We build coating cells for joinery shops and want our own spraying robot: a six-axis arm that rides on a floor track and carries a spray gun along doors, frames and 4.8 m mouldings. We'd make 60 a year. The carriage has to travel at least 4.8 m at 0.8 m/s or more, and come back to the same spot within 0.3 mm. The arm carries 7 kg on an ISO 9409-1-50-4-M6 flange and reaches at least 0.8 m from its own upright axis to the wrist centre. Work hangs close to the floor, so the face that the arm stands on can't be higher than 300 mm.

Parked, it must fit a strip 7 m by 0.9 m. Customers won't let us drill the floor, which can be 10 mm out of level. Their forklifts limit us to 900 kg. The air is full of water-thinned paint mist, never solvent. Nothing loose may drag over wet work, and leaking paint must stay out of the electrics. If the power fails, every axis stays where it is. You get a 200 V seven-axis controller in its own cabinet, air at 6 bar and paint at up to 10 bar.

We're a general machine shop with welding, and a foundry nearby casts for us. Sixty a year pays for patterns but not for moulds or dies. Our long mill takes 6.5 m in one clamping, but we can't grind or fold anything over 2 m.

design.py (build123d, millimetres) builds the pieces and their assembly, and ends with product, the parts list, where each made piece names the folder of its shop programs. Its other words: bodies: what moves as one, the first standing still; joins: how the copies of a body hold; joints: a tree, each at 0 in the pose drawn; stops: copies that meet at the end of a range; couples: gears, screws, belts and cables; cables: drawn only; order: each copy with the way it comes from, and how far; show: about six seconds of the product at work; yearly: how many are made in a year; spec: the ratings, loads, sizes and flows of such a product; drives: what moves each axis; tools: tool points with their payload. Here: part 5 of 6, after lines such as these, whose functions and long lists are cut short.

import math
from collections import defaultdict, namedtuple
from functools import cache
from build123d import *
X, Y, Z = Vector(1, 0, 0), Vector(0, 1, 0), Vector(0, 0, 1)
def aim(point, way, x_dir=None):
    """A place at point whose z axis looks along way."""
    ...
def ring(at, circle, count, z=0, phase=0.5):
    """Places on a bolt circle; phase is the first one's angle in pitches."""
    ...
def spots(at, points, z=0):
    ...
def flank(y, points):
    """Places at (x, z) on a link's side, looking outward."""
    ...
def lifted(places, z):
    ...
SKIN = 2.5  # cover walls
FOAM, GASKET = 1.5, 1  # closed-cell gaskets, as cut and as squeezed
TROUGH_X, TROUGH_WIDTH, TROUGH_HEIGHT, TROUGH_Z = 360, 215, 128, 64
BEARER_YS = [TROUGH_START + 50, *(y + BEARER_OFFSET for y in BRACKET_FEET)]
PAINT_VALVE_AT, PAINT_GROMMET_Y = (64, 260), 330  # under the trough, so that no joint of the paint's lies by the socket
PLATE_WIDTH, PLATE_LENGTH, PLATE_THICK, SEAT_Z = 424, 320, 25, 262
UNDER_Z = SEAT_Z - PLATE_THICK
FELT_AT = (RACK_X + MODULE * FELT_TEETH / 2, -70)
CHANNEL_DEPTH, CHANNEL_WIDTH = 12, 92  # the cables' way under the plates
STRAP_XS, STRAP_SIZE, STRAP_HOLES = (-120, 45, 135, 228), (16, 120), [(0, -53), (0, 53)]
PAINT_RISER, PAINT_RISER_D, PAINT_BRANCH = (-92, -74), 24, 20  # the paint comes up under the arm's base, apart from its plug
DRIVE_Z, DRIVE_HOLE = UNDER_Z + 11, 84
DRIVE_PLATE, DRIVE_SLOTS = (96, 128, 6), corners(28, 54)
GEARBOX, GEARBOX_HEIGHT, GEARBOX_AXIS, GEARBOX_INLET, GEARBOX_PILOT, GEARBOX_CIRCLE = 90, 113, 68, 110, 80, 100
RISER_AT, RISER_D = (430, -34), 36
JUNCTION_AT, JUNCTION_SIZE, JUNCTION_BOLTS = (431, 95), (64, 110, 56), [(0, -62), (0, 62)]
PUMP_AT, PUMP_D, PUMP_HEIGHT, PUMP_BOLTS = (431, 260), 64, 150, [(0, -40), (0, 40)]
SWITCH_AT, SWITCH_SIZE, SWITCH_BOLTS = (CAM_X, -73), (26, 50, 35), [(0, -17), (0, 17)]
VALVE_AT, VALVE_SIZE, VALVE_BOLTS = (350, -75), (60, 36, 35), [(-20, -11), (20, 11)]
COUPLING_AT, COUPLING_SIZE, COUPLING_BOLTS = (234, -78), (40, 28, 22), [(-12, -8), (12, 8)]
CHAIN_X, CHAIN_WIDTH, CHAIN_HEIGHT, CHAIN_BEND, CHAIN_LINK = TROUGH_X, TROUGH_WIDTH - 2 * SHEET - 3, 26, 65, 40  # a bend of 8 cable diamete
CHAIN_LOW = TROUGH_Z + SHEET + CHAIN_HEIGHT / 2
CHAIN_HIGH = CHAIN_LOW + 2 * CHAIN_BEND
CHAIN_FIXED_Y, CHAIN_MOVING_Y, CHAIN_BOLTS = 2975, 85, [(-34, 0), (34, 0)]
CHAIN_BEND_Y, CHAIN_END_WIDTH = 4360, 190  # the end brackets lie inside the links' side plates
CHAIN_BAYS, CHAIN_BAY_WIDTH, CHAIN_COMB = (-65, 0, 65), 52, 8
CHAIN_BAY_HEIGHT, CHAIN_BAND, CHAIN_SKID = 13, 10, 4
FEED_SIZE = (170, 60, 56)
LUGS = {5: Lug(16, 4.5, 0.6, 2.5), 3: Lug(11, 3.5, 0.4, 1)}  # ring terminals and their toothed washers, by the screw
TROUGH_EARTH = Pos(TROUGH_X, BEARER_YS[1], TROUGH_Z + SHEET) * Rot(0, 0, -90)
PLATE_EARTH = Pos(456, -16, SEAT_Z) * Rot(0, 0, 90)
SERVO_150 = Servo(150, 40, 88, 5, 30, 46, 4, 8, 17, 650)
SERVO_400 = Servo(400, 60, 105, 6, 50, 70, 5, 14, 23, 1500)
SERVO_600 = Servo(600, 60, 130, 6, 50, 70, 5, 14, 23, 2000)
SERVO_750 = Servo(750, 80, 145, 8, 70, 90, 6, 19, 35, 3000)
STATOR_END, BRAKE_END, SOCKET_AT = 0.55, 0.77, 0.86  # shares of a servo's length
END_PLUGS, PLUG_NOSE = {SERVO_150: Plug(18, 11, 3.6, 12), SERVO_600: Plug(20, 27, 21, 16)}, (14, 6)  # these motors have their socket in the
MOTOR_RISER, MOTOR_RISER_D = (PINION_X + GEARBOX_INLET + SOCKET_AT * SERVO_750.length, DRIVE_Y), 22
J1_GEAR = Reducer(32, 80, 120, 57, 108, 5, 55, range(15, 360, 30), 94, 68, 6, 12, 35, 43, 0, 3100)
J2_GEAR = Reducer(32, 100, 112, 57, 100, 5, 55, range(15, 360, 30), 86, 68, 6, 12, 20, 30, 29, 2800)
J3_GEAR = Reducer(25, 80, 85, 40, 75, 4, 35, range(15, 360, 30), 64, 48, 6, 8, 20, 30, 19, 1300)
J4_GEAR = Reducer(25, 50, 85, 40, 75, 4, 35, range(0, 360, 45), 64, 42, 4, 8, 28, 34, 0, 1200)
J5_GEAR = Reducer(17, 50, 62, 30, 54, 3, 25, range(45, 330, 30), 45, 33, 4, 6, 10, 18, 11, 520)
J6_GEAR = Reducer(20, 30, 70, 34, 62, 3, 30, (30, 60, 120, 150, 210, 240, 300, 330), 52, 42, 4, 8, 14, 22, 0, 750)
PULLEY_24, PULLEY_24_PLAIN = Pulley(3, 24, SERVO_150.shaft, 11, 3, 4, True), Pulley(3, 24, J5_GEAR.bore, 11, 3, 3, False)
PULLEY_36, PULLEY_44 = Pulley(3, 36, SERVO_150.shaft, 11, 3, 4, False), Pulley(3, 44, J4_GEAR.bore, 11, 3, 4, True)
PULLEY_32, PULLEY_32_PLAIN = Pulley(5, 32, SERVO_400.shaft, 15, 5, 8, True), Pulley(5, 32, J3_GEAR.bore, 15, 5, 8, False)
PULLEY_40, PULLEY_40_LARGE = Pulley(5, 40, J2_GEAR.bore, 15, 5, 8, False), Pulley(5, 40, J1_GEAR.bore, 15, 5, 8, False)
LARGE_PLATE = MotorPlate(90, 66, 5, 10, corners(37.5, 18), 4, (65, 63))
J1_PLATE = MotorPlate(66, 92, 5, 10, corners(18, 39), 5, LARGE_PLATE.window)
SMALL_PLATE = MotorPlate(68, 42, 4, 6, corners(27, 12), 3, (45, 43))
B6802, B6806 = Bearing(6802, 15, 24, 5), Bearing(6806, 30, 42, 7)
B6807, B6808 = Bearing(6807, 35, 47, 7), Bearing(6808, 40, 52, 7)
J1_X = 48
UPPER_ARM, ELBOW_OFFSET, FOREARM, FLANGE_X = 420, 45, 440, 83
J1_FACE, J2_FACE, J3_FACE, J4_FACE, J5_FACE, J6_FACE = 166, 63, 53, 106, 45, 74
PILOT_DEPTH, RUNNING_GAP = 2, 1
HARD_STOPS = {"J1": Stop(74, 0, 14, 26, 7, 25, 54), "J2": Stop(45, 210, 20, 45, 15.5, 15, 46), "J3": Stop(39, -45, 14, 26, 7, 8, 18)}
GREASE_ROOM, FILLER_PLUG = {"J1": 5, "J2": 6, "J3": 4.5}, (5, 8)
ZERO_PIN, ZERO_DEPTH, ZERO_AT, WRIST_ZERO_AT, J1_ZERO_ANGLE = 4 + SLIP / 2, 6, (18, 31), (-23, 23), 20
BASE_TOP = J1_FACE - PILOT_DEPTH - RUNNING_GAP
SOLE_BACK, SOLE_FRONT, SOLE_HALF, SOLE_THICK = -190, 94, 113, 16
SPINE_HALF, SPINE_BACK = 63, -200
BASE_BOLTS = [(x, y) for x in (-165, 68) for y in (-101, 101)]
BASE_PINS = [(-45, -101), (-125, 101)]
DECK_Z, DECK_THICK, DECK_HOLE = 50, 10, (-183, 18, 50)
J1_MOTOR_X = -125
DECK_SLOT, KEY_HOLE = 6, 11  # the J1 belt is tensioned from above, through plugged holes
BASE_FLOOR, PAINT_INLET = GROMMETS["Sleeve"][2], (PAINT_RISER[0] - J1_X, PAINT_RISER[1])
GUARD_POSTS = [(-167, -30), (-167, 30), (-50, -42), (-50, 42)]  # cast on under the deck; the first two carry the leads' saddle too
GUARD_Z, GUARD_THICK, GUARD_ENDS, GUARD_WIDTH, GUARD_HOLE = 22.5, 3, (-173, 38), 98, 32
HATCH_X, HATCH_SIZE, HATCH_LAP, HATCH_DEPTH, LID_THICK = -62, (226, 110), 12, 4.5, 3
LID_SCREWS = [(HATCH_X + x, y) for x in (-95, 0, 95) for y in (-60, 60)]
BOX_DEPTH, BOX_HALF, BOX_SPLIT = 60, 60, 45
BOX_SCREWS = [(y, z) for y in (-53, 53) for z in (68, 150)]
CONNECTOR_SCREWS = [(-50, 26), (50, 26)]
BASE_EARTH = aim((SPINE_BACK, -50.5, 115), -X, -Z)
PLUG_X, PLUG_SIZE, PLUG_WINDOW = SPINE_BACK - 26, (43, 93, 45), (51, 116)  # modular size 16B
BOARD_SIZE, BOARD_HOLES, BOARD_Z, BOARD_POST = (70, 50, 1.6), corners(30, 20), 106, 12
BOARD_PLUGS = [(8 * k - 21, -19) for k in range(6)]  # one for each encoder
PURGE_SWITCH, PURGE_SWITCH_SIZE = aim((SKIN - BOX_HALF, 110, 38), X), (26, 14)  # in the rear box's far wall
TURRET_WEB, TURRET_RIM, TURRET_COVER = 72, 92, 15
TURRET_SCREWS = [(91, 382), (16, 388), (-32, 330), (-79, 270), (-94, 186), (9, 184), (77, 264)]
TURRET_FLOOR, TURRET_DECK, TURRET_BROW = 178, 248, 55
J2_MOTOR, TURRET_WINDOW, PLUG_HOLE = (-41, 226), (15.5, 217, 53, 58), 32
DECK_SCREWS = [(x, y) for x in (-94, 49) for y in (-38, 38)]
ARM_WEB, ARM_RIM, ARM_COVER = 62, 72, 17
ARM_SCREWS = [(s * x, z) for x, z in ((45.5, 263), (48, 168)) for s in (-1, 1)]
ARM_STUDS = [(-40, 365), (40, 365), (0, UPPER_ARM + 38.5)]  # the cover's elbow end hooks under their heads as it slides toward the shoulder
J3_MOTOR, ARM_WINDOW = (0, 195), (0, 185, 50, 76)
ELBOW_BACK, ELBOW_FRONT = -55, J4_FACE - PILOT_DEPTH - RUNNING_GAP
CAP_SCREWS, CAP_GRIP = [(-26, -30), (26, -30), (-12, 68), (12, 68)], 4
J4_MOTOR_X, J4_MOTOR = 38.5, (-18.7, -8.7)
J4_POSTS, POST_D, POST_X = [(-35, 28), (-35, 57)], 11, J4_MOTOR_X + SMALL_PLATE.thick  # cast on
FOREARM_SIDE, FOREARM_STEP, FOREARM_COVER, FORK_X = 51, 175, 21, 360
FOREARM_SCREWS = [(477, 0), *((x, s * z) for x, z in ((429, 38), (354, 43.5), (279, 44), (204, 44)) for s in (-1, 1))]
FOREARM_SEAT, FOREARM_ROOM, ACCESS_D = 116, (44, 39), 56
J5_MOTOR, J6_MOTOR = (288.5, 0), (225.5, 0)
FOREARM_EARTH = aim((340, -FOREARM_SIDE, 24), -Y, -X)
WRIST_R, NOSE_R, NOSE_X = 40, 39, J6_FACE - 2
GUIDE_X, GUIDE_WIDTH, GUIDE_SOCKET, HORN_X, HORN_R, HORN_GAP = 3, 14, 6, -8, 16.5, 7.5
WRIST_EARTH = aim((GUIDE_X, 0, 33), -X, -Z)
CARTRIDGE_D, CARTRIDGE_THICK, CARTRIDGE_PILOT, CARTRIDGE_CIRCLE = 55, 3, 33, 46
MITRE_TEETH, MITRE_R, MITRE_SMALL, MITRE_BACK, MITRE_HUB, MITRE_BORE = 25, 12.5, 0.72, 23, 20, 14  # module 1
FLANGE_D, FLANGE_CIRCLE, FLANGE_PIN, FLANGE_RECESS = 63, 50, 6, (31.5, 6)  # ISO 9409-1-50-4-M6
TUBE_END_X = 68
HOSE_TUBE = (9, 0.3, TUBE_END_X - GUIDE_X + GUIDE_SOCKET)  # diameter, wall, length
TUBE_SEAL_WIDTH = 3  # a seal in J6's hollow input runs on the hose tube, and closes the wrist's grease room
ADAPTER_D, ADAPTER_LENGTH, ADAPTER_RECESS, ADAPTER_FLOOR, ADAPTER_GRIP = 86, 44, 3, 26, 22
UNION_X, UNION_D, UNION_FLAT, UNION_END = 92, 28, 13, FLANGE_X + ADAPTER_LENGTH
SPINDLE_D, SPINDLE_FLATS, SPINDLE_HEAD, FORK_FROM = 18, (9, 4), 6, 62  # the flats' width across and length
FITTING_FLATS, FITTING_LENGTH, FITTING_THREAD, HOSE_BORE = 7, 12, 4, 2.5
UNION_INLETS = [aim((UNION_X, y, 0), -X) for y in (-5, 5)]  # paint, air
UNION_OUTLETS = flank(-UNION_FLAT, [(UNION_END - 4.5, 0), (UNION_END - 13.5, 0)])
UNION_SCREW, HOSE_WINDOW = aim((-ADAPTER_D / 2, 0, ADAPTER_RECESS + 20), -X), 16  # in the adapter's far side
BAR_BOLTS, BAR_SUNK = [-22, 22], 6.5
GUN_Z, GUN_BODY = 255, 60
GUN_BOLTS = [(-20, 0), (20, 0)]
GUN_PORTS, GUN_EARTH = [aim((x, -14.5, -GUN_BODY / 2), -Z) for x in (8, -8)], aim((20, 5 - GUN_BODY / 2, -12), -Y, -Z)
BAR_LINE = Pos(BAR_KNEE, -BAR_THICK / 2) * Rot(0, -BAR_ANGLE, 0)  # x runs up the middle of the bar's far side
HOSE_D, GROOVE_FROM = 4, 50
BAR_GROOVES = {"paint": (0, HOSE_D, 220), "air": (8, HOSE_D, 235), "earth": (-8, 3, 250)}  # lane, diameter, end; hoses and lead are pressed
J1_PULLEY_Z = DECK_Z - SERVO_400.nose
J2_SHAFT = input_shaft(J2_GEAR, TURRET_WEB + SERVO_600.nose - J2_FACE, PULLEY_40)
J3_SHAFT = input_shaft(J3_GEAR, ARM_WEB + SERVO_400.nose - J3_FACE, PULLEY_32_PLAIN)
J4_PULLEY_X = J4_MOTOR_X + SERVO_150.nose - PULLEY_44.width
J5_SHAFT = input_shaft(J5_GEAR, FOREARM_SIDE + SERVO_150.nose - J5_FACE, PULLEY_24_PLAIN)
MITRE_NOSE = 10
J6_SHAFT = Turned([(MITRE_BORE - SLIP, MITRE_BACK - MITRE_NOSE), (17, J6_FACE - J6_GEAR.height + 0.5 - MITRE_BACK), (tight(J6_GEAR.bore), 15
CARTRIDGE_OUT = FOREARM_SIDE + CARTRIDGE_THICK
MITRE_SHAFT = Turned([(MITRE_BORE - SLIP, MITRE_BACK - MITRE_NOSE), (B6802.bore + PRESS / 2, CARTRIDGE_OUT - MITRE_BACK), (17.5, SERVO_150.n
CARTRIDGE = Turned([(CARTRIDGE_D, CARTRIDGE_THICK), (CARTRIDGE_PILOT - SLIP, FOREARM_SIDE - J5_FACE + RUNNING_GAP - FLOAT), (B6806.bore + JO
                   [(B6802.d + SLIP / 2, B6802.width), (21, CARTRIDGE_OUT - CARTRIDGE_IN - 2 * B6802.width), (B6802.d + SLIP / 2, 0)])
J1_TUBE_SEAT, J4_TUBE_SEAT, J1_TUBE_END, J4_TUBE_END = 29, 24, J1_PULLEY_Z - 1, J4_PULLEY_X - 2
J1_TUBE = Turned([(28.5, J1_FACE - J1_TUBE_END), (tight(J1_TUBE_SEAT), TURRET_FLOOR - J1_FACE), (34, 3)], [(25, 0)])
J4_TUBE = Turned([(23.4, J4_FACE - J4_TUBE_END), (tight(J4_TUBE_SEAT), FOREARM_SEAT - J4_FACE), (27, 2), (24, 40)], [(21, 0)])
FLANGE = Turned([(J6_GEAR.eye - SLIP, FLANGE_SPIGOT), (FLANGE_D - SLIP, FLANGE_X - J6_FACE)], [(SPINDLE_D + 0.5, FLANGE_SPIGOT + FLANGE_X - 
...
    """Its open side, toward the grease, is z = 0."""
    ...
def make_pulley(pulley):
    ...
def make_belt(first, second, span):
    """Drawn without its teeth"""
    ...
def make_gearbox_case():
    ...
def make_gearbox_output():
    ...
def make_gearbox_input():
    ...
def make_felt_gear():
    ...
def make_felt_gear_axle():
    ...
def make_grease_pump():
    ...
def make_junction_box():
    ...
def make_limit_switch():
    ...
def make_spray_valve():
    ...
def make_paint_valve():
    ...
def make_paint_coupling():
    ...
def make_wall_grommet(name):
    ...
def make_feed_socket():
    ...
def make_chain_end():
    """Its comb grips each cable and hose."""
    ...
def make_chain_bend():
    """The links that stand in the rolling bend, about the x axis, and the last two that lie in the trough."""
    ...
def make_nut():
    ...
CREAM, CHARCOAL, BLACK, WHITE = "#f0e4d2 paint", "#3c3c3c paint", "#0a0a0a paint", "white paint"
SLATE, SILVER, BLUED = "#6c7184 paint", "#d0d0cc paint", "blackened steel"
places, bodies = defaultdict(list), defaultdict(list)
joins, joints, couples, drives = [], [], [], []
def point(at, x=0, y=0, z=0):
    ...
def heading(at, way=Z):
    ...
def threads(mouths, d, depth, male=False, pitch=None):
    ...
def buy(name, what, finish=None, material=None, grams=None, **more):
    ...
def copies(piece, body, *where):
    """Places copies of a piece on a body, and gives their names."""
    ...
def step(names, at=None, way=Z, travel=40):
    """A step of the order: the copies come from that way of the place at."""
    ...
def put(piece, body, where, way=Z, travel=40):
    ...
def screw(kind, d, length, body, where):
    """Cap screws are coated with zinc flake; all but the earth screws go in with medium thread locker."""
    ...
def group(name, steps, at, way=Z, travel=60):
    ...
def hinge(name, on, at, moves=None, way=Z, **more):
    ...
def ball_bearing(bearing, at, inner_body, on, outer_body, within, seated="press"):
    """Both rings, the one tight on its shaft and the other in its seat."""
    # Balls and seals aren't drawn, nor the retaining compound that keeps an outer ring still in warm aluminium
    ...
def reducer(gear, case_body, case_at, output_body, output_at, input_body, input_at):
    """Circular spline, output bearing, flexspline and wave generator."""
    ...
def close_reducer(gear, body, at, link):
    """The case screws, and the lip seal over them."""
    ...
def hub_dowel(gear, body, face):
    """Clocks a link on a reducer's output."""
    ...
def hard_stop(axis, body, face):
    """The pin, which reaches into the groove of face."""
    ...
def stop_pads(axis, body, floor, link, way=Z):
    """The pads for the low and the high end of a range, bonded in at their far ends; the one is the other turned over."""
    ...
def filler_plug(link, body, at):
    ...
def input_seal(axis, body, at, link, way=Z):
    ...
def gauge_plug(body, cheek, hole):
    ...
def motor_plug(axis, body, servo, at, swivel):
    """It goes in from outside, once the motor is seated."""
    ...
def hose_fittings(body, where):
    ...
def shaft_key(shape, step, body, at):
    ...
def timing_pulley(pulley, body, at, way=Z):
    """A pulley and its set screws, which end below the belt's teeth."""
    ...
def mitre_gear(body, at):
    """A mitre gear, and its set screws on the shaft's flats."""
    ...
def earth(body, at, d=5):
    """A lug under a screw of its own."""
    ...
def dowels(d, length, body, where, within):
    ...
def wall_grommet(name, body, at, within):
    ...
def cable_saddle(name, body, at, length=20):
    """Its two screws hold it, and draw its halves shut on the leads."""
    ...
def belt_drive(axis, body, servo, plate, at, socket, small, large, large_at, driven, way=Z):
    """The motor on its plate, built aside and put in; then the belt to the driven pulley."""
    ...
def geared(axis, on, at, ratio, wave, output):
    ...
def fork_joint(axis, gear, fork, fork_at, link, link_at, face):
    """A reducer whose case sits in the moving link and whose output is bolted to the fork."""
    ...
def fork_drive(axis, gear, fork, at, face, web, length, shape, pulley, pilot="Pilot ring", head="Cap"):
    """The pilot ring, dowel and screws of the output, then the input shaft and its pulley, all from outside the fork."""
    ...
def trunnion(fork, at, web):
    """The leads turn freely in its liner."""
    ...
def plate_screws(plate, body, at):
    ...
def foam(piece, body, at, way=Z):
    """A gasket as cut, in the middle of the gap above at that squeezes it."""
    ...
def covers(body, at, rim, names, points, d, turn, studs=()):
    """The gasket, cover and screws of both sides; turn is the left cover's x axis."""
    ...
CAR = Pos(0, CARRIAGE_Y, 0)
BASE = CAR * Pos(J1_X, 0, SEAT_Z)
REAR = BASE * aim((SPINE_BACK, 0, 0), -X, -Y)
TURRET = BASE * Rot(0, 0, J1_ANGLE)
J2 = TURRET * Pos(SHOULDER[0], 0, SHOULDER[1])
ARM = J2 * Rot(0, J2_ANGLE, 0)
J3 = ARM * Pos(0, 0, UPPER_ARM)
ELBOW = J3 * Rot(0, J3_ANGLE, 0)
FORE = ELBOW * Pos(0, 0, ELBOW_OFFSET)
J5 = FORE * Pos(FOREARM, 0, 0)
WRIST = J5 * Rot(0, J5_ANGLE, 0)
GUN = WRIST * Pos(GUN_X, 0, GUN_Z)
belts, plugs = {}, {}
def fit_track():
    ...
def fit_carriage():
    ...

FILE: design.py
def fit_base():
    body, face, shaft_at = "carriage", BASE * Pos(0, 0, J1_FACE), BASE * Pos(0, 0, J1_PULLEY_Z)
    motor_at = BASE * aim((J1_MOTOR_X, 0, DECK_Z), -Z)
    wheel_at, lid_at = shaft_at * aim((0, 0, PULLEY_40_LARGE.width), -Z, Y), BASE * aim((0, 0, HATCH_DEPTH), -Z)
    gear = reducer(J1_GEAR, body, face, "turret", TURRET * Pos(0, 0, J1_FACE), "J1 input", face)
    geared("J1", body, face, -J1_GEAR.ratio, gear[3], gear[2])
    joins.append(["J1 shaft-1", gear[3], "press"])
    wheel = timing_pulley(PULLEY_40_LARGE, "J1 input", wheel_at)
    motor, belt = belt_drive("J1", body, SERVO_400, "J1 motor plate", motor_at, 180, PULLEY_32, PULLEY_40_LARGE, wheel_at, ("J1 input", wheel[0]["put"][0]))
    board_at = REAR * aim((0, BOARD_Z, BOX_DEPTH - SKIN - BOARD_POST), -Z)
    box = [step(copies("Rear box", body, REAR)),
           put(buy("Purge sensor", "differential air pressure switch 24 V, makes above 1 mbar, M6 stem", "black plastic", grams=15, threads=threads([Pos()], 6, 9, True)), body, [REAR * PURGE_SWITCH], travel=10),
           put("Nut M6", body, [REAR * PURGE_SWITCH * aim((0, 0, -SKIN), -Z)]),
           put("Battery board", body, [board_at], travel=60), put(buy("Board screw", "TAPPING 2.9x9.5"), body, spots(board_at, BOARD_HOLES, BOARD_SIZE[2]))]
    connector = "heavy-duty modular connector, size 16B: 24 power contacts 250 V 16 A, 50 signal contacts, two air couplings; bulkhead housing and angled plug"
    slots = spots(BASE * Pos(J1_MOTOR_X, 0, DECK_Z + DECK_THICK), J1_PLATE.slots)
    bungs = put(buy("Blanking plug", f"blanking plug for an {KEY_HOLE} hole", "#3c3c3c rubber", "rubber NBR"), body, lifted(slots, BASE_TOP - DECK_Z - DECK_THICK))
    guard_at, pocket = BASE * aim((0, 0, GUARD_Z + GUARD_THICK), -Z), BASE * Pos(0, 0, BASE_TOP - HARD_STOPS["J1"].groove - HARD_STOPS["J1"].pad)
    joins.extend([["Stop dog-1", "Base-1", "rests"], *([bung, "Base-1", "press"] for bung in bungs["put"])])
    steps = [
        step(copies("Base", body, BASE)),
        wall_grommet("Sleeve", body, BASE * Pos(*PAINT_INLET, BASE_FLOOR), "Base-1"),
        input_seal("J1", body, face * Pos(0, 0, -J1_GEAR.height - GREASE_ROOM["J1"]), "Base-1"),
        *group("J1 reducer", [step(gear), put("J1 shaft", "J1 input", [shaft_at], -Z)], BASE, travel=150),
        *close_reducer(J1_GEAR, body, face, "Base-1"), filler_plug("Base", body, BASE),
        step(ball_bearing(B6807, BASE * Pos(0, 0, DECK_Z), "J1 input", "J1 shaft-1", body, "Base-1"), BASE, -Z, 70),
        *wheel, *motor, put(buy("Slot washer", "ISO7089 M5"), body, slots, travel=120), {**screw("Cap", 5, 16, body, lifted(slots, 1)), "travel": 130}, belt, bungs,
        put("Belt guard", body, [guard_at]), screw("Sunk", 4, 12, body, spots(guard_at, GUARD_POSTS[2:], GUARD_THICK)), *cable_saddle("Base", body, BASE * BASE_SADDLE, 25),
        foam("Lid gasket", body, lid_at), put("Base lid", body, lifted([lid_at], GASKET)),
        screw("Sunk", 3, 10, body, spots(lid_at, LID_SCREWS, GASKET + LID_THICK)),
        *earth(body, BASE * BASE_EARTH), foam("Box gasket", body, REAR), *group("rear box", box, REAR),
        step(copies(buy("Connector housing", connector, SILVER, grams=450), body, BASE) + copies(buy("Arm plug", connector, "black plastic", grams=300), body, BASE), REAR),
        screw("Cap", 4, 16, body, spots(REAR, BOX_SCREWS + CONNECTOR_SCREWS, 8)),
    ]
    pins = dowels(8, 24, body, spots(BASE, BASE_PINS, -12), "Carriage plate-1")
    return [pins, *group("base", steps, BASE), put(buy("Base washer", "ISO7089 M10", "zinc steel"), body, spots(BASE, BASE_BOLTS, SOLE_THICK)), screw("Cap", 10, 40, body, spots(BASE, BASE_BOLTS, SOLE_THICK + 2)),
            stop_pads("J1", body, pocket, "Base-1"), put("Stop dog", body, [pocket])]


def fit_shoulder():
    body, motor_at = "turret", TURRET * flank(TURRET_WEB, [J2_MOTOR])[0]
    joins.extend([["J1 cable tube-1", "Turret-1", "press"], ["Tube mouth-1", "J1 cable tube-1", "press"]])
    tube_at = TURRET * Pos(0, 0, J1_TUBE_END)
    tube = [step(copies("J1 cable tube", body, tube_at)), put(buy("Tube mouth", f"flared cable entry bush for a {J1_TUBE.inside[0][0]} bore", "white plastic", "acetal (POM)"), body, [tube_at], -Z)]
    pin = hard_stop("J1", body, TURRET * Pos(*stop_pin("J1"), BASE_TOP))
    steps = [
        hub_dowel(J1_GEAR, body, TURRET * Pos(0, 0, J1_FACE)),
        *group("turret", [step(copies("Turret", body, TURRET)), step(pin["put"], TURRET, -Z)], TURRET),
        screw("Cap", 6, 25, body, ring(TURRET, J1_GEAR.hub_circle, J1_GEAR.count, TURRET_FLOOR)),
        *group("J1 tube", tube, TURRET, travel=240), *cable_saddle("Turret", body, TURRET * TURRET_SADDLE),
    ]
    bearing_at, deck = ARM * aim((0, RUNNING_GAP - J2_FACE, 0), Y), TURRET * Pos(0, 0, TURRET_DECK)
    pin = hard_stop("J2", body, J2 * flank(RUNNING_GAP - J2_FACE, [stop_pin("J2")])[0])
    link = [step(copies("Upper arm", "upper arm", ARM)), *fork_joint("J2", J2_GEAR, body, J2, "upper arm", ARM, J2_FACE),
            step(ball_bearing(B6808, bearing_at, body, "Trunnion-1", "upper arm", "Upper arm-1"), bearing_at, -Z), filler_plug("Upper arm", "upper arm", ARM),
            stop_pads("J2", "upper arm", ARM * aim((0, RUNNING_GAP - J2_FACE + HARD_STOPS["J2"].groove, 0), -Y), "Upper arm-1")]
    drive, wheel_at, driven = fork_drive("J2", J2_GEAR, body, J2, J2_FACE, TURRET_WEB, 20, J2_SHAFT, PULLEY_40)
    motor, belt = belt_drive("J2", body, SERVO_600, "Large motor plate", motor_at, 0, PULLEY_32, PULLEY_40, wheel_at, driven)
    return steps + [
        *motor, plate_screws(LARGE_PLATE, body, motor_at), motor_plug("J2", body, SERVO_600, motor_at, -107),
        {"put": copies("Deck cover", body, deck), "path": [[0, 0, 12], heading(deck, -X * 190)]}, screw("Cap", 3, 8, body, spots(deck, DECK_SCREWS, 3)),
        *group("upper arm", link, ARM, travel=140), *trunnion(body, J2, TURRET_WEB), pin, *drive, belt,
        *covers(body, TURRET, TURRET_RIM, ("Right turret cover", "Left turret cover"), TURRET_SCREWS, 4, -X),
    ]


def fit_elbow():
    body, face, shaft_at = "elbow", FORE * aim((J4_FACE, 0, 0), X), FORE * aim((J4_PULLEY_X, 0, 0), X)
    bearing_at = ELBOW * aim((0, RUNNING_GAP - J3_FACE, 0), Y)
    link = [step(copies("Elbow", body, ELBOW))]
    gear = reducer(J4_GEAR, body, face, "forearm", face, "J4 input", face)
    geared("J4", body, face, -J4_GEAR.ratio, gear[3], gear[2])
    joins.append(["J4 shaft-1", gear[3], "press"])
    wheel = timing_pulley(PULLEY_44, "J4 input", shaft_at, -Z)
    motor_at = ELBOW * aim((J4_MOTOR_X, *J4_MOTOR), X)
    motor, belt = belt_drive("J4", body, SERVO_150, "J4 motor plate", motor_at, 0, PULLEY_36, PULLEY_44, shaft_at, ("J4 input", wheel[0]["put"][0]), -Z)
    motor[-1] = {"put": motor[-1]["put"], "path": [heading(ELBOW, move) for move in (-12 * X, 3.5 * Z, -110 * X)]}
    pin = hard_stop("J3", "upper arm", J3 * flank(RUNNING_GAP - J3_FACE, [stop_pin("J3")])[0])
    link += [
        *group("J4 reducer", [step(gear), put("J4 shaft", "J4 input", [shaft_at], -Z), input_seal("J4", body, face * Pos(0, 0, -J4_GEAR.height), "Elbow-1", -Z), *wheel], face, travel=70),
        *close_reducer(J4_GEAR, body, face, "Elbow-1"),
        belt, *motor, screw("Cap", 4, 12, body, [ELBOW * aim((J4_MOTOR_X, y, z), -X) for y, z in J4_POSTS]), motor_plug("J4", body, SERVO_150, motor_at, 90),
        *fork_joint("J3", J3_GEAR, "upper arm", J3, body, ELBOW, J3_FACE),
        step(ball_bearing(B6808, bearing_at, "upper arm", "Trunnion-2", body, "Elbow-1"), bearing_at, -Z), filler_plug("Elbow", body, ELBOW),
        stop_pads("J3", body, ELBOW * aim((0, RUNNING_GAP - J3_FACE + HARD_STOPS["J3"].groove, 0), -Y), "Elbow-1"),
        foam("Cap gasket", body, ELBOW * aim((ELBOW_BACK, 0, 0), -X, -Y)), put("Elbow cap", body, [ELBOW], -X),
        screw("Cap", 3, 10, body, spots(ELBOW * aim((ELBOW_BACK - CAP_GRIP, 0, 0), -X, -Y), CAP_SCREWS)),
    ]
    body, motor_at = "upper arm", ARM * aim((0, ARM_WEB, J3_MOTOR[1]), Y, Z)
    drive, wheel_at, driven = fork_drive("J3", J3_GEAR, body, J3, J3_FACE, ARM_WEB, 20, J3_SHAFT, PULLEY_32_PLAIN, head="Button")
    motor, belt = belt_drive("J3", body, SERVO_400, "Large motor plate", motor_at, 180, PULLEY_32, PULLEY_32_PLAIN, wheel_at, driven)
    return [*group("elbow", link, ARM, travel=160), *trunnion(body, J3, ARM_WEB), pin, *drive, *motor, plate_screws(LARGE_PLATE, body, motor_at), belt,
            *cable_saddle("Upper arm", body, ARM * ARM_SADDLE), *covers(body, ARM, ARM_RIM, ["Upper arm cover"] * 2, ARM_SCREWS, 4, -X, ARM_STUDS)]


def fit_wrist():
    body, face, nose = "wrist", WRIST * aim((J6_FACE, 0, 0), X), WRIST * aim((0, 0, 0), X)
    bearing_at = WRIST * aim((0, RUNNING_GAP - J5_FACE, 0), Y)
    steps = [step(copies("Wrist", body, WRIST))]
    gear = reducer(J6_GEAR, body, face, "tool", face, "J6 input", face)
    geared("J6", body, face, -J6_GEAR.ratio, gear[3], gear[2])
    joins.extend([["J6 shaft-1", gear[3], "press"], ["Hose guide-1", "Wrist-1", "glue"], ["Hose tube-1", "Hose guide-1", "glue"], ["Union fork-1", "Hose tube-1", "solder"]])  # silver solder
    tube = [step(copies("Hose tube", body, nose * Pos(0, 0, TUBE_END_X))), put("Union fork", body, lifted([nose], FORK_FROM))]
    buy("Hose tube seal", f"shaft seal {HOSE_TUBE[0]} x {J6_GEAR.bore} x {TUBE_SEAL_WIDTH}, FKM with a PTFE lip for unhardened shafts", "black rubber", "rubber FKM")
    seal = put("Hose tube seal", "J6 input", lifted([nose], MITRE_NOSE + length_of(J6_SHAFT)))
    joins.append([seal["put"][0], gear[3], "press"])
    unit = [step(gear), put("J6 shaft", "J6 input", [nose * Pos(0, 0, MITRE_NOSE)], -Z), seal, *mitre_gear("J6 input", nose)]
    return steps + [
        *group("J6 reducer", unit, nose, travel=70), *close_reducer(J6_GEAR, body, face, "Wrist-1"),
        *earth(body, WRIST * WRIST_EARTH, 3), put("Hose guide", body, [WRIST], -X, 50), *group("hose tube", tube, nose, travel=90),
        filler_plug("Wrist", body, WRIST),
        *fork_joint("J5", J5_GEAR, "forearm", J5, body, WRIST, J5_FACE),
        step(ball_bearing(B6806, bearing_at, "forearm", "Wrist trunnion-1", body, "Wrist-1"), bearing_at, -Z),
    ]


def fit_forearm():
    body, inner = "forearm", FORE * aim((FOREARM_SEAT, 0, 0), X)
    joins.extend([["J4 cable tube-1", "Forearm-1", "press"], ["Grommet-1", "Forearm-1", "press"], ["Forearm cable clamp-1", "J4 cable tube-1", "press"]])
    buy("Forearm cable clamp", f"slit cable clamp insert for a {J4_TUBE.inside[0][0]} bore, seven holes", "black rubber", "rubber NBR")
    steps = [
        hub_dowel(J4_GEAR, body, FORE * aim((J4_FACE, 0, 0), X)),
        put("Forearm", body, [FORE], X),
        screw("Cap", 4, 18, body, ring(inner, J4_GEAR.hub_circle, J4_GEAR.count)),
        put("J4 cable tube", body, [FORE * aim((J4_TUBE_END, 0, 0), X)], travel=440),
        put("Forearm cable clamp", body, [FORE * aim((J4_TUBE_END + length_of(J4_TUBE), 0, 0), X)], travel=400),
        filler_plug("Forearm", body, FORE), *earth(body, FORE * FOREARM_EARTH),
        put(buy("Grommet", f"grommet for a {ACCESS_D} hole, with four low-friction eyes", "#d8ccb8 rubber", "rubber NBR"), body, [FORE * aim((FORK_X, 0, 0), X)]),
        *group("wrist", fit_wrist(), FORE, X, 100),
    ]
    outer, apex = J5 * aim((0, -CARTRIDGE_OUT, 0), -Y), WRIST * aim((0, 0, 0), -Y)
    wheel_at = apex * Pos(0, 0, MITRE_NOSE + length_of(MITRE_SHAFT) - PULLEY_24.width)
    hinge("mitre shaft", "wrist", outer)  # its bearings sit in the forearm's trunnion; it turns with the wrist because the J6 motor follows J5
    couples.append({"follows": "mitre shaft", "drive": "J6 input", "ratio": -1, "between": ["Mitre gear-2", "Mitre gear-1"]})
    wheel = timing_pulley(PULLEY_24_PLAIN, "mitre shaft", wheel_at)
    cartridge = [
        step(copies("Wrist trunnion", body, outer * Rot(180, 0, 0))),
        *(step(ball_bearing(B6802, outer * Pos(0, 0, z), "mitre shaft", "Mitre shaft-1", body, "Wrist trunnion-1", "glue"), outer, way) for z, way in ((-B6802.width, Z), (-length_of(CARTRIDGE), -Z))),
        put("Mitre shaft", "mitre shaft", [apex * Pos(0, 0, MITRE_NOSE)], travel=50), put("Mitre spacer", "mitre shaft", lifted([apex], MITRE_BACK), -Z),
        *mitre_gear("mitre shaft", apex), shaft_key(MITRE_SHAFT, 3, "mitre shaft", apex * Pos(0, 0, MITRE_NOSE)), *wheel,
    ]
    steps += [*group("wrist trunnion", cartridge, outer), screw("Button", 3, 8, body, ring(outer, CARTRIDGE_CIRCLE, 4)), gauge_plug(body, outer * Pos(0, 0, -CARTRIDGE_THICK), WRIST_ZERO_AT)]
    motor_at = FORE * flank(-FOREARM_SIDE, [J6_MOTOR])[0]
    motor, last_belt = belt_drive("J6", body, SERVO_150, "Small motor plate", motor_at, 0, PULLEY_24, PULLEY_24_PLAIN, wheel_at, ("mitre shaft", wheel[0]["put"][0]))
    drives[-1]["with"] = "J5"
    steps += [*motor, plate_screws(SMALL_PLATE, body, motor_at), motor_plug("J6", body, SERVO_150, motor_at, 180)]
    motor_at = FORE * flank(FOREARM_SIDE, [J5_MOTOR])[0]
    drive, wheel_at, driven = fork_drive("J5", J5_GEAR, body, J5, J5_FACE, FOREARM_SIDE, 14, J5_SHAFT, PULLEY_24_PLAIN, "Wrist pilot ring")
    motor, belt = belt_drive("J5", body, SERVO_150, "Small motor plate", motor_at, 0, PULLEY_24, PULLEY_24_PLAIN, wheel_at, driven)
    return steps + [*drive, *motor, plate_screws(SMALL_PLATE, body, motor_at), motor_plug("J5", body, SERVO_150, motor_at, 210), belt, last_belt,
                    *covers(body, FORE, FOREARM_SIDE, ["Forearm cover"] * 2, FOREARM_SCREWS, 3, X)]

def fit_tool():
    """The union is coupled to the hoses in the open and pushed back into its fork; then the adapter slides over it."""
    body, face = "tool", WRIST * aim((FLANGE_X, 0, 0), X)
    what, adapter_at = f"rotary union, two passages of {HOSE_BORE} with M5 ports, 16 bar, stainless with PTFE seals, and an earth slip ring with leads", face * Pos(0, 0, -ADAPTER_RECESS)
    union = [*copies(buy("Union housing", what, "stainless steel", grams=90, threads=threads(UNION_OUTLETS, 5, FITTING_THREAD + 0.5)), body, WRIST),
             *copies(buy("Union spindle", what, "stainless steel", grams=40, threads=threads(UNION_INLETS, 5, FITTING_THREAD + 0.5)), "wrist", WRIST)]
    buy("Spray gun", "automatic air spray gun, nozzle 1.0, 0.2 l/min; one air port (3 bar, 80 l/min) opens the needle and atomises; M5 ports in its base, M3 earth thread", WHITE, grams=650,
        threads=threads(GUN_PORTS, 5, FITTING_THREAD + 0.5) + threads([GUN_EARTH], 3, 7))
    steps = [
        hub_dowel(J6_GEAR, body, WRIST * aim((J6_FACE, 0, 0), X)),
        put("Tool flange", body, [face * Pos(0, 0, -length_of(FLANGE))]),
        screw("Cap", 4, 12, body, ring(face, J6_GEAR.hub_circle, J6_GEAR.count, -4.5)),
        *group("union", [step(union), hose_fittings("wrist", [WRIST * at for at in UNION_INLETS])], face),
    ]
    tool = [
        step(copies("Tool adapter", body, adapter_at)),
        put("Tool bar", body, [WRIST], X),
        screw("Cap", 6, 30, body, [face * aim((0, z, BAR_SUNK), -Z) for z in BAR_BOLTS]),
        dowels(FLANGE_PIN, 14, body, [face * aim((FLANGE_CIRCLE / 2, 0, 8), -Z)], "Tool adapter-1"),
        *group("gun head", [step(copies("Spray gun", body, GUN)), hose_fittings(body, [GUN * at for at in GUN_PORTS]), *earth(body, GUN * GUN_EARTH, 3)], GUN),
        screw("Cap", 5, 60, body, spots(GUN, GUN_BOLTS, GUN_BODY / 2 - 8)),
    ]
    return steps + [
        *group("gun", tool, face),
        screw("Cap", 6, 30, body, ring(face, FLANGE_CIRCLE, 4, ADAPTER_GRIP)),
        screw("Set", 6, 20, body, lifted([adapter_at * UNION_SCREW], UNION_FLAT + 20 - ADAPTER_D / 2)),
        hose_fittings(body, [WRIST * at for at in UNION_OUTLETS]),
    ]


# The harness, which is threaded before each link's covers close, has no step
order = [*fit_track(), *fit_carriage(), *fit_base(), *fit_shoulder(), *fit_elbow(), *fit_forearm(), *fit_tool()]


# ================================================================ cables
def via(body, at, *points):
    return [(body, (at * Pos(*p)).position) for p in points]


def cable(d, finish, way):
    """A cable along straight runs, its corners rounded to a little over three diameters."""
    runs = [(b[1] - a[1]).normalized() for a, b in zip(way, way[1:])]
    through = [(*way[0], runs[0])]
    for (body, corner), before, after in zip(way[1:], runs, runs[1:]):
        reach = (CHAIN_BEND - 0.5 if body == "chain bend" else 3.15 * d) * math.tan(math.radians(before.get_angle(after)) / 2)
        through += [(body, corner + side * max(reach, 2) * run, run) for side, run in ((-1, before), (1, after))] if reach > 0.02 else [(body, corner, after)]
    through.append((*way[-1], runs[-1]))
    return {"d": d, "finish": finish, "through": [[body, [round(v, 2) for v in at], [round(v, 4) for v in run]] for body, at, run in through]}


def base_way(lead):
    """From the connector housing through the base's saddle, and in a slack bow under the belt guard."""
    y, (x, _, z) = LANES["Base"][lead], point(BASE_SADDLE, z=SADDLE_SIZE[1] / 2)
    return via("carriage", BASE, (SPINE_BACK, y, 21), (SPINE_BACK + 10, y, 21), (x - 11, y, z), (x + 24 - y / 3, y, z), (-66, 41 + y, z))


def sleeve_way():
    """From the paint coupling along the cables' way, and up through the base's floor."""
    (x, y), lane, (u, v) = COUPLING_AT, FEEDS["paint"][2], PAINT_INLET
    way = via("carriage", CAR, (x - COUPLING_SIZE[0] / 2, y, COUPLING_Z), (198, y, COUPLING_Z), (184, lane, 228), (150, lane, RUN_Z), (PAINT_RISER[0], lane, RUN_Z), (*PAINT_RISER, RUN_Z))
    return way + via("carriage", BASE, (u, v, 42), (u + 60, v + 8, 18))


def arm_loop(lead):
    """Under the upper arm's cover: across beneath the other leads, back over the saddle, and round again."""
    if lead not in ARM_LOOPS:
        return []
    (half, top, bottom, leaves), (inner, outer), saddle = ARM_LOOPS[lead], ARM_LOOP_YS, ARM_SADDLE.position.Z + SADDLE_SIZE[0]
    return [(half, inner, top), (-half, inner, top), (-half, outer, saddle), (-half, outer, bottom), (half, outer, bottom), (half, outer, saddle), (LANES["Upper arm"][lead] + 4, leaves, top)]


def arm_way(lead, links):
    """A lead's way through the base, the turret and so many links after it."""
    (a, b), (x, side, z) = LANES["Hollow"][lead], point(TURRET_SADDLE, LANES["Turret"][lead], 0, SADDLE_SIZE[1] / 2)
    way = (sleeve_way() if lead == "paint" else base_way(lead)) + via("carriage", TURRET, (a, b, HATCH_DEPTH - GASKET + LEADS[lead] / 2))
    way += via("turret", TURRET, (a, b, TURRET_WINDOW[1] + 15 + b), (x, side, TURRET_WINDOW[1] - 10), (x, side, z))
    if links > 0:
        way += via("turret", TURRET, (x, side, z + 16), (34 + x / 2, side - 8, z + 40)) + via("turret", ARM, (a, b - 96, -b)) + via("upper arm", ARM, (a, b - 26, -b), (a, b - 26, 62))
    if links > 1:
        (x, side, z), (u, v) = point(ARM_SADDLE, LANES["Upper arm"][lead], 0, SADDLE_SIZE[1] / 2), LANES["Elbow"][lead]
        way += via("upper arm", ARM, (x, -34, 130), (x, side, 196), (x, side, z + 20), *arm_loop(lead)) + via("upper arm", ELBOW, (u, -78 - 0.6 * v, v)) + via("elbow", ELBOW, (u, 0.8 * v - 45, v))
    if links > 2:
        y, z = LANES["Forearm"][lead]
        way += via("elbow", FORE, *((x + out * y, v + up * y, w + z) for x, v, w, out, up in ELBOW_LOOP), (J4_TUBE_END - 8, y, z)) + via("forearm", FORE, (J4_TUBE_END + length_of(J4_TUBE) + 14, y, z))
    return way


def to_motor(axis, body, run):
    """The last straight run into a motor's plug."""
    servo, end, swivel = plugs[axis]
    plug = END_PLUGS[servo]
    return via(body, end * Rot(0, 0, swivel), *((plug.reach + x, 0, -plug.outlet) for x in (run, 0)))


def to_barb(body, at, run):
    """The last straight run to a hose fitting; the 6 that go on over its barb aren't drawn"""
    return via(body, at, (0, 0, FITTING_LENGTH + run), (0, 0, FITTING_LENGTH))


def to_lug(body, at, run=12, d=5):
    reach, barrel, washer, _ = LUGS[d]
    return via(body, at, *((reach + x, 0, washer + barrel / 2) for x in (run, 0)))


def forearm_way(hose):
    """Under the motors, round a coil that pays out as J5 bends, and out through the grommet."""
    coil, y = HOSE_COILS[hose], EYES[hose][0]
    return arm_way(hose, 3) + via("forearm", FORE, (205, *coil[0][1:]), *coil, (coil[-1][0] + 3, y, 0), (SLEEVE_END, y, 0))


def wrist_way(inlet):
    """Between the horns and through the hose tube to the rotary union."""
    y = math.copysign(HOSE_D / 2 + 0.05, inlet.position.Y)
    return via("forearm", FORE, (FOREARM - WRIST_R - 8, y, 0)) + via("wrist", WRIST, (HORN_X - 5, y, 0), (TUBE_END_X + 1, y, 0)) + to_barb("wrist", WRIST * inlet, 2.3)


def sleeved_paint_hose():
    """The leak sleeve ends in the wrist's fork; the hose inside it goes on to the rotary union."""
    way = forearm_way("paint")
    outer, hose = cable(SLEEVE_D, TUBE, way), cable(HOSE_D, TUBE, way[-1:] + wrist_way(UNION_INLETS[0]))
    return outer, {**hose, "through": outer["through"] + hose["through"][1:]}


def bond_way(lead):
    """From the forearm's lug through the hand hole, in a slack loop to the grommet, and between the horns."""
    (y, z, _), start = EYES[lead], to_lug("forearm", FORE * FOREARM_EARTH, 20)[::-1]
    side, (x, _, top) = math.copysign(1, z), point(FOREARM_EARTH, LUGS[5].reach + 20)
    loop = via("forearm", FORE, (x, -20, top), (BOND_LOOP_X, -30, top), (BOND_LOOP_X, 30 * side, top * side), (BOND_LOOP_X, y, z), (SLEEVE_END, y, z))
    return start + loop + via("wrist", WRIST, (HORN_X - 2.5 + 2 * side, 0, BOND_LANE * side))


def bar_way(name):
    """Along its groove in the tool bar."""
    lane, d, end = BAR_GROOVES[name]
    return via("tool", WRIST * BAR_LINE, (GROOVE_FROM - 4, -6, lane), (GROOVE_FROM + 14, d / 2 + 1, lane), (end - 14, d / 2 + 1, lane), (end + 2, -4, lane))


def gun_hose(name, outlet, port, run):
    """Out of the adapter's window and up the bar."""
    start = to_barb("tool", WRIST * outlet, run)[::-1] + via("tool", WRIST, (UNION_END + 22, -UNION_FLAT - FITTING_LENGTH - run, 0))
    return cable(HOSE_D, TUBE, start + bar_way(name) + to_barb("tool", GUN * port, 10))


def chain_way(lane, *start):
    """From these points along the trough, through the rolling bend, to the chain's moving end."""
    x, turn = CHAIN_X + lane, CHAIN_BEND_Y + CHAIN_BEND
    return [*via("frame", Pos(x, 0), *((0, y, z) for y, z in start), (0, CHAIN_FIXED_Y + CHAIN_LINK, CHAIN_LOW)), *via("chain bend", Pos(), (x, turn, CHAIN_LOW), (x, turn, CHAIN_HIGH)),
            *via("carriage", CAR, (x, CHAIN_MOVING_Y + CHAIN_LINK - 10, CHAIN_HIGH))]


def feed(name, finish, *onward):
    """From the feed socket or the paint valve through the chain; then on through these points of the carriage."""
    (d, lane, _), rise = FEEDS[name], CHAIN_LOW - PAINT_Z
    start = [(PAINT_Y, PAINT_Z), (PAINT_GROMMET_Y - rise / 2, PAINT_Z), (PAINT_GROMMET_Y + rise / 2, CHAIN_LOW)] if name == "paint" else [(FEED_Y, CHAIN_LOW)]
    return cable(d, finish, chain_way(lane, *start) + via("carriage", CAR, (CHAIN_X + lane, onward[0][1], CHAIN_HIGH), *onward))


def to_plug(name):
    y = FEEDS[name][2]
    return (STRAP_XS[-1] + 18, y, RUN_Z), (J1_X + PLUG_X + PLUG_SIZE[0] / 2, y, RUN_Z)


def under(x, y):
    """Down the riser at x from its middle, into the lane y of the cable way."""
    return [(RISER_AT[0] + x, y, J_Z), (RISER_AT[0] + x, y, RUN_Z)]


def up_deck(y, z):
    """From the connector housing up through the base's deck."""
    return via("carriage", BASE, (SPINE_BACK, y, 32), (DECK_HOLE[0], y, 32), (DECK_HOLE[0], y, z))


def battery_lead(k):
    y, z = -BOARD_PLUGS[k][0], BOARD_Z - BOARD_PLUGS[k][1]
    return cable(2, "red plastic", up_deck(21 - 2.2 * k, 80) + via("carriage", BASE, (SPINE_BACK - 15, y, z), (SPINE_BACK - BOX_DEPTH + SKIN + BOARD_POST + BOARD_SIZE[2], y, z)))


LEAD, HOSE, TUBE, EARTH, RUN_Z = "orange rubber", "black plastic", "white plastic", "green plastic", UNDER_Z + CHANNEL_DEPTH / 2
FEED_Y, PAINT_Y, PAINT_Z = BEARER_YS[0] + FEED_SIZE[1] / 2, PAINT_VALVE_AT[1] + VALVE_SIZE[1] / 2, TROUGH_Z - 13
J_X, J_Y, J_Z = *JUNCTION_AT, SEAT_Z + 30
J_FRONT = J_Y - JUNCTION_SIZE[1] / 2
VALVE_X, VALVE_Y, VALVE_Z, COUPLING_Z = *VALVE_AT, UNDER_Z - 24, UNDER_Z - 15
J1_SOCKET, J3_SOCKET = DECK_Z + SOCKET_AT * SERVO_400.length, ARM_WEB - SOCKET_AT * SERVO_400.length
ELBOW_LOOP = [(0, -14, 20, 0, -1), (-64, -28, 2, -1, -1), (-64, 30, 4, -1, 1), (0, 30, 16, 0, 1)]  # the slack for J3 and J4: each corner, and how its lanes spread
ARM_LOOPS, ARM_LOOP_YS = {"J5": (26, 345, 184, -76), "J6": (34, 353, 176, -84)}, (-67, -84)  # free length for the leads that J3 and J4 both twist: half width, top, bottom, and the y at which each leaves
HOSE_COILS = {"paint": [(320, -36, -30), (322, -36, 35), (327, 38, 35), (332, 38, -6)], "air": [(318, -28, -30), (320, -28, 27), (326, 30, 27), (331, 30, 0)]}
SLEEVE_END, BOND_LOOP_X, BOND_LANE = FORK_X + 12, 346, 2.6
cables = [
    *(cable(CHAIN_BAND, "black plastic", chain_way(s * (CHAIN_BAYS[-1] + (CHAIN_BAY_WIDTH - CHAIN_BAND) / 2), (CHAIN_FIXED_Y + CHAIN_LINK - 10, CHAIN_LOW))) for s in (-1, 1)),
    feed("track", "black rubber", *((MOTOR_RISER[0], y, UNDER_Z - SADDLE_SIZE[1] / 2) for y in (FEEDS["track"][2], 105)), (*MOTOR_RISER, UNDER_Z - 16),
         (*MOTOR_RISER, DRIVE_Z + DRIVE_PLATE[2] + GEARBOX_AXIS - SERVO_750.frame / 2)),
    *(feed(f"J{k}", "black rubber", *to_plug(f"J{k}")) for k in range(1, 7)),
    feed("purge", HOSE, *to_plug("purge")),
    feed("paint", HOSE, (305, -108, COUPLING_Z), (270, COUPLING_AT[1], COUPLING_Z), (COUPLING_AT[0] + COUPLING_SIZE[0] / 2, COUPLING_AT[1], COUPLING_Z)),
    feed("air", HOSE, (VALVE_X + VALVE_SIZE[0] / 2, VALVE_Y, VALVE_Z)),
    cable(FEEDS["air"][0], HOSE, via("carriage", CAR, (VALVE_X - VALVE_SIZE[0] / 2, VALVE_Y, VALVE_Z), (305, VALVE_Y, VALVE_Z), (268, FEEDS["air"][2], UNDER_Z - 4), *to_plug("air"))),
    feed("signals", "black rubber", (RISER_AT[0], FEEDS["signals"][2], J_Z), (RISER_AT[0], J_FRONT, J_Z)),
    cable(4, "black rubber", via("frame", Pos(TROUGH_X + PAINT_VALVE_AT[0] + 6.5, 0), (0, FEED_Y, CHAIN_LOW), (0, PAINT_GROMMET_Y, CHAIN_LOW), (0, PAINT_GROMMET_Y, PAINT_Z - 12), (0, PAINT_Y, PAINT_Z - 12))),
    cable(4, "black rubber", via("carriage", CAR, (J_X, J_Y + JUNCTION_SIZE[1] / 2, J_Z), (J_X, PUMP_AT[1] - PUMP_D / 2, J_Z))),
    cable(4, "black rubber", via("carriage", CAR, (J_X - 8, J_FRONT, J_Z), *under(-3, -43), (122, -43, RUN_Z), (105, -30, 232), (SWITCH_AT[0], -30, 220), (SWITCH_AT[0], SWITCH_AT[1] + SWITCH_SIZE[1] / 2, 220))),
    cable(4, "black rubber", via("carriage", CAR, (J_X + 10, J_FRONT, J_Z), under(9, -40)[0], (RISER_AT[0] + 9, -40, 230), (400, VALVE_Y + 10, 230), (VALVE_X + VALVE_SIZE[0] / 2, VALVE_Y + 10, 230))),
    cable(4, HOSE, via("carriage", CAR, (PUMP_AT[0] - PUMP_D / 2, PUMP_AT[1] - 20, J_Z), (384, PUMP_AT[1] - 20, J_Z), (384, 10, J_Z), *under(-9, -37), (15, -37, RUN_Z), (FELT_AT[0], -37, 231), (FELT_AT[0], FELT_AT[1] + 10, 231))),  # grease
    cable(3, EARTH, via("frame", Pos(), (TROUGH_X - 30, FEED_Y, CHAIN_LOW), (TROUGH_X - 30, FEED_Y + 30, CHAIN_LOW), (TROUGH_X - 30, FEED_Y + 80, TROUGH_Z + 5)) + to_lug("frame", TROUGH_EARTH)),
    cable(3, EARTH, via("carriage", CAR, (PLATE_EARTH.position.X, J_FRONT, J_Z - 15), (PLATE_EARTH.position.X, 30, J_Z - 15)) + to_lug("carriage", CAR * PLATE_EARTH)),
    cable(3, EARTH, up_deck(-18, 72) + via("carriage", BASE, (SPINE_BACK - 10, -34, 72)) + to_lug("carriage", BASE * BASE_EARTH)),
    *(battery_lead(k) for k in range(len(BOARD_PLUGS))),
    cable(3, "black rubber", up_deck(-10, 76) + via("carriage", REAR * PURGE_SWITCH, *((0, 0, PURGE_SWITCH_SIZE[1] + z) for z in (14, 0)))),
    cable(LEADS["J1"], LEAD, via("carriage", BASE, (SPINE_BACK, 0, 27), (DECK_HOLE[0], 0, 36), (DECK_HOLE[0], 0, J1_SOCKET), (J1_MOTOR_X - SERVO_400.frame / 2, 0, J1_SOCKET))),
    cable(LEADS["J2"], LEAD, arm_way("J2", 0) + via("turret", TURRET * TURRET_SADDLE, *((LANES["Turret"]["J2"] - x, 34, SADDLE_SIZE[1] / 2) for x in (0, 46))) + to_motor("J2", "turret", 36)),
    cable(LEADS["J3"], LEAD, arm_way("J3", 1) + via("upper arm", ARM, (30, 15, 100), (0, J3_SOCKET, 140), (0, J3_SOCKET, J3_MOTOR[1] - SERVO_400.frame / 2))),
    cable(LEADS["J4"], LEAD, arm_way("J4", 2) + via("elbow", ELBOW, (26, 14, 66), (-16, 30, 80)) + to_motor("J4", "elbow", 28)),
    cable(LEADS["J5"], LEAD, arm_way("J5", 3) + via("forearm", FORE, (200, -25, 27)) + to_motor("J5", "forearm", 40)),
    cable(LEADS["J6"], LEAD, arm_way("J6", 3) + to_motor("J6", "forearm", 19)),
    *sleeved_paint_hose(),
    cable(HOSE_D, TUBE, forearm_way("air") + wrist_way(UNION_INLETS[1])),
    *(gun_hose(*hose) for hose in zip(("paint", "air"), UNION_OUTLETS, GUN_PORTS, (13, 18))),
    cable(BOND_D, EARTH, bond_way("wrist") + to_lug("wrist", WRIST * WRIST_EARTH, 2.5, 3)),
    cable(BOND_D, EARTH, bond_way("gun") + via("wrist", WRIST, (UNION_X, 0, -BOND_LANE))),
    cable(BAR_GROOVES["earth"][1], EARTH, via("tool", WRIST, (UNION_END, -12, -4), (UNION_END + 20, -14, -4)) + bar_way("earth") + to_lug("tool", GUN * GUN_EARTH, 14, 3)),
]

if __name__ == "__main__":
    assembly = Compound(children=[
        *[at * make_beam() for at in places["Beam"]],  # Beam
        *[at * make_rail_seat() for at in places["Rail seat"]],  # Rail seat
        *[at * make_rack_seat() for at in places["Rack seat"]],  # Rack seat
        *[at * make_cross_foot() for at in places["Cross foot"]],  # Cross foot
        *[at * make_cap_screw(10, 30) for at in places["Cap screw M10x30"]],  # Cap screw M10x30
        *[at * make_levelling_foot() for at in places["Levelling foot"]],  # Levelling foot
        *[at * make_levelling_nut() for at in places["Levelling nut"]],  # Levelling nut
        *[at * make_rail() for at in places["Rail"]],  # Rail
        *[at * make_cap_screw(8, 25) for at in places["Cap screw M8x25"]],  # Cap screw M8x25
        *[at * make_spring_pin() for at in places["Spring pin"]],  # Spring pin
        *[at * make_rack() for at in places["Rack"]],  # Rack
        *[at * make_cap_screw(6, 30) for at in places["Cap screw M6x30"]],  # Cap screw M6x30
        *[at * make_limit_cam() for at in places["Limit cam"]],  # Limit cam
        *[at * make_sunk_screw(4, 12) for at in places["Sunk screw M4x12"]],  # Sunk screw M4x12
        *[at * make_trough_bracket() for at in places["Trough bracket"]],  # Trough bracket
        *[at * make_cap_screw(8, 20) for at in places["Cap screw M8x20"]],  # Cap screw M8x20
        *[at * make_trough_bearer() for at in places["Trough bearer"]],  # Trough bearer
        *[at * make_cap_screw(6, 20) for at in places["Cap screw M6x20"]],  # Cap screw M6x20
        *[at * make_feed_trough() for at in places["Feed trough"]],  # Feed trough
        *[at * make_near_trough() for at in places["Near trough"]],  # Near trough
        *[at * make_anchor_trough() for at in places["Anchor trough"]],  # Anchor trough
        *[at * make_far_trough() for at in places["Far trough"]],  # Far trough
        *[at * make_button_screw(6, 12) for at in places["Button screw M6x12"]],  # Button screw M6x12
        *[at * make_trough_splice() for at in places["Trough splice"]],  # Trough splice
        *[at * make_toothed_washer(5) for at in places["Toothed washer M5"]],  # Toothed washer M5
        *[at * make_button_screw(5, 10) for at in places["Button screw M5x10"]],  # Button screw M5x10
        *[at * make_chain_end() for at in places["Chain end"]],  # Chain end
        *[at * make_cap_screw(6, 40) for at in places["Cap screw M6x40"]],  # Cap screw M6x40
        *[at * make_nut() for at in places["Nut M6"]],  # Nut M6
        *[at * make_feed_socket() for at in places["Feed socket"]],  # Feed socket
        *[at * make_cap_screw(6, 25) for at in places["Cap screw M6x25"]],  # Cap screw M6x25
        *[at * make_earth_lug(5) for at in places["Earth lug M5"]],  # Earth lug M5
        *[at * make_paint_valve() for at in places["Paint valve"]],  # Paint valve
        *[at * make_button_screw(4, 8) for at in places["Button screw M4x8"]],  # Button screw M4x8
        *[at * make_wall_grommet("Trough") for at in places["Trough grommet"]],  # Trough grommet
        *[at * make_feed_duct() for at in places["Feed duct"]],  # Feed duct
        *[at * make_clinch_nut() for at in places["Clinch nut"]],  # Clinch nut
        *[at * make_carriage_plate() for at in places["Carriage plate"]],  # Carriage plate
        *[at * make_tie() for at in places["Tie"]],  # Tie
        *[at * make_right_roller_block() for at in places["Right roller block"]],  # Right roller block
        *[at * make_roller() for at in places["Roller"]],  # Roller
        *[at * make_roller_stud() for at in places["Roller stud"]],  # Roller stud
        *[at * make_stud_nut() for at in places["Stud nut"]],  # Stud nut
        *[at * make_wiper_felt() for at in places["Wiper felt"]],  # Wiper felt
        *[at * make_wiper_plate() for at in places["Wiper plate"]],  # Wiper plate
        *[at * make_button_screw(4, 12) for at in places["Button screw M4x12"]],  # Button screw M4x12
        *[at * make_cap_screw(8, 30) for at in places["Cap screw M8x30"]],  # Cap screw M8x30
        *[at * make_left_roller_block() for at in places["Left roller block"]],  # Left roller block
        *[at * make_felt_gear_axle() for at in places["Felt gear axle"]],  # Felt gear axle
        *[at * make_felt_gear() for at in places["Felt gear"]],  # Felt gear
        *[at * make_side_plate() for at in places["Side plate"]],  # Side plate
        *[at * make_cap_screw(8, 16) for at in places["Cap screw M8x16"]],  # Cap screw M8x16
        *[at * make_striker() for at in places["Striker"]],  # Striker
        *[at * make_limit_switch() for at in places["Limit switch"]],  # Limit switch
        *[at * make_spray_valve() for at in places["Spray valve"]],  # Spray valve
        *[at * make_cap_screw(4, 35) for at in places["Cap screw M4x35"]],  # Cap screw M4x35
        *[at * make_paint_coupling() for at in places["Paint coupling"]],  # Paint coupling
        *[at * make_cap_screw(4, 20) for at in places["Cap screw M4x20"]],  # Cap screw M4x20
        *[at * make_cable_saddle("Track") for at in places["Track cable saddle"]],  # Track cable saddle
        *[at * make_cable_strap() for at in places["Cable strap"]],  # Cable strap
        *[at * make_pinion_guard() for at in places["Pinion guard"]],  # Pinion guard
        *[at * make_tow_block() for at in places["Tow block"]],  # Tow block
        *[at * make_cap_screw(6, 55) for at in places["Cap screw M6x55"]],  # Cap screw M6x55
        *[at * make_hood_skin() for at in places["Hood skin"]],  # Hood skin
        *[at * make_hood_wall() for at in places["Hood wall"]],  # Hood wall
        *[at * make_hood_rim() for at in places["Hood rim"]],  # Hood rim
        *[at * make_chain_bend() for at in places["Chain bend"]],  # Chain bend
        *[at * make_gearbox_case() for at in places["Gearbox case"]],  # Gearbox case
        *[at * make_gearbox_output() for at in places["Gearbox output"]],  # Gearbox output
        *[at * make_gearbox_input() for at in places["Gearbox input"]],  # Gearbox input
        *[at * make_stator(SERVO_750) for at in places["Stator 750 W"]],  # Stator 750 W
        *[at * make_rotor(SERVO_750) for at in places["Rotor 750 W"]],  # Rotor 750 W
        *[at * make_brake(SERVO_750) for at in places["Brake 750 W"]],  # Brake 750 W
        *[at * make_encoder(SERVO_750) for at in places["Encoder 750 W"]],  # Encoder 750 W
        *[at * make_gearbox_plate() for at in places["Gearbox plate"]],  # Gearbox plate
        *[at * make_sunk_screw(6, 16) for at in places["Sunk screw M6x16"]],  # Sunk screw M6x16
        *[at * make_pinion() for at in places["Pinion"]],  # Pinion
        *[at * make_end_washer() for at in places["End washer"]],  # End washer
        *[at * make_button_screw(8, 20) for at in places["Button screw M8x20"]],  # Button screw M8x20
        *[at * make_set_screw(5, 16) for at in places["Set screw M5x16"]],  # Set screw M5x16
        *[at * make_cap_screw(6, 16) for at in places["Cap screw M6x16"]],  # Cap screw M6x16
        *[at * make_end_stop() for at in places["End stop"]],  # End stop
        *[at * make_buffer() for at in places["Buffer"]],  # Buffer
        *[at * make_junction_box() for at in places["Junction box"]],  # Junction box
        *[at * make_grease_pump() for at in places["Grease pump"]],  # Grease pump
        *[at * make_cap_screw(5, 14) for at in places["Cap screw M5x14"]],  # Cap screw M5x14
        *[at * make_hood_bar() for at in places["Hood bar"]],  # Hood bar
        *[at * make_cap_screw(5, 25) for at in places["Cap screw M5x25"]],  # Cap screw M5x25
        *[at * make_circular_spline(J1_GEAR) for at in places["Circular spline 32x80"]],  # Circular spline 32x80
        *[at * make_output_bearing(J1_GEAR) for at in places["Output bearing 32x80"]],  # Output bearing 32x80
        *[at * make_flexspline(J1_GEAR) for at in places["Flexspline 32x80"]],  # Flexspline 32x80
        *[at * make_wave_generator(J1_GEAR) for at in places["Wave generator 32x80"]],  # Wave generator 32x80
        *[at * make_pulley(PULLEY_40_LARGE) for at in places["Pulley 5M 40T bore 35"]],  # Pulley 5M 40T bore 35
        *[at * make_set_screw(5, 8) for at in places["Set screw M5x8"]],  # Set screw M5x8
        *[at * make_stator(SERVO_400) for at in places["Stator 400 W"]],  # Stator 400 W
        *[at * make_rotor(SERVO_400) for at in places["Rotor 400 W"]],  # Rotor 400 W
        *[at * make_brake(SERVO_400) for at in places["Brake 400 W"]],  # Brake 400 W
        *[at * make_encoder(SERVO_400) for at in places["Encoder 400 W"]],  # Encoder 400 W
        *[at * make_pulley(PULLEY_32) for at in places["Pulley 5M 32T bore 14"]],  # Pulley 5M 32T bore 14
        *[at * make_j1_motor_plate() for at in places["J1 motor plate"]],  # J1 motor plate
        *[at * make_cap_screw(5, 12) for at in places["Cap screw M5x12"]],  # Cap screw M5x12
        *[at * make_belt(*belts["J1"]) for at in places["J1 belt"]],  # J1 belt
        *[at * make_rear_box() for at in places["Rear box"]],  # Rear box
        *[at * make_battery_board() for at in places["Battery board"]],  # Battery board
        *[at * make_board_screw() for at in places["Board screw"]],  # Board screw
        *[at * make_purge_switch() for at in places["Purge sensor"]],  # Purge sensor
        *[at * make_blanking_plug() for at in places["Blanking plug"]],  # Blanking plug
        *[at * make_base() for at in places["Base"]],  # Base
        *[at * make_wall_grommet("Sleeve") for at in places["Sleeve grommet"]],  # Sleeve grommet
        *[at * make_input_seal("J1") for at in places["J1 input seal"]],  # J1 input seal
        *[at * make_j1_shaft() for at in places["J1 shaft"]],  # J1 shaft
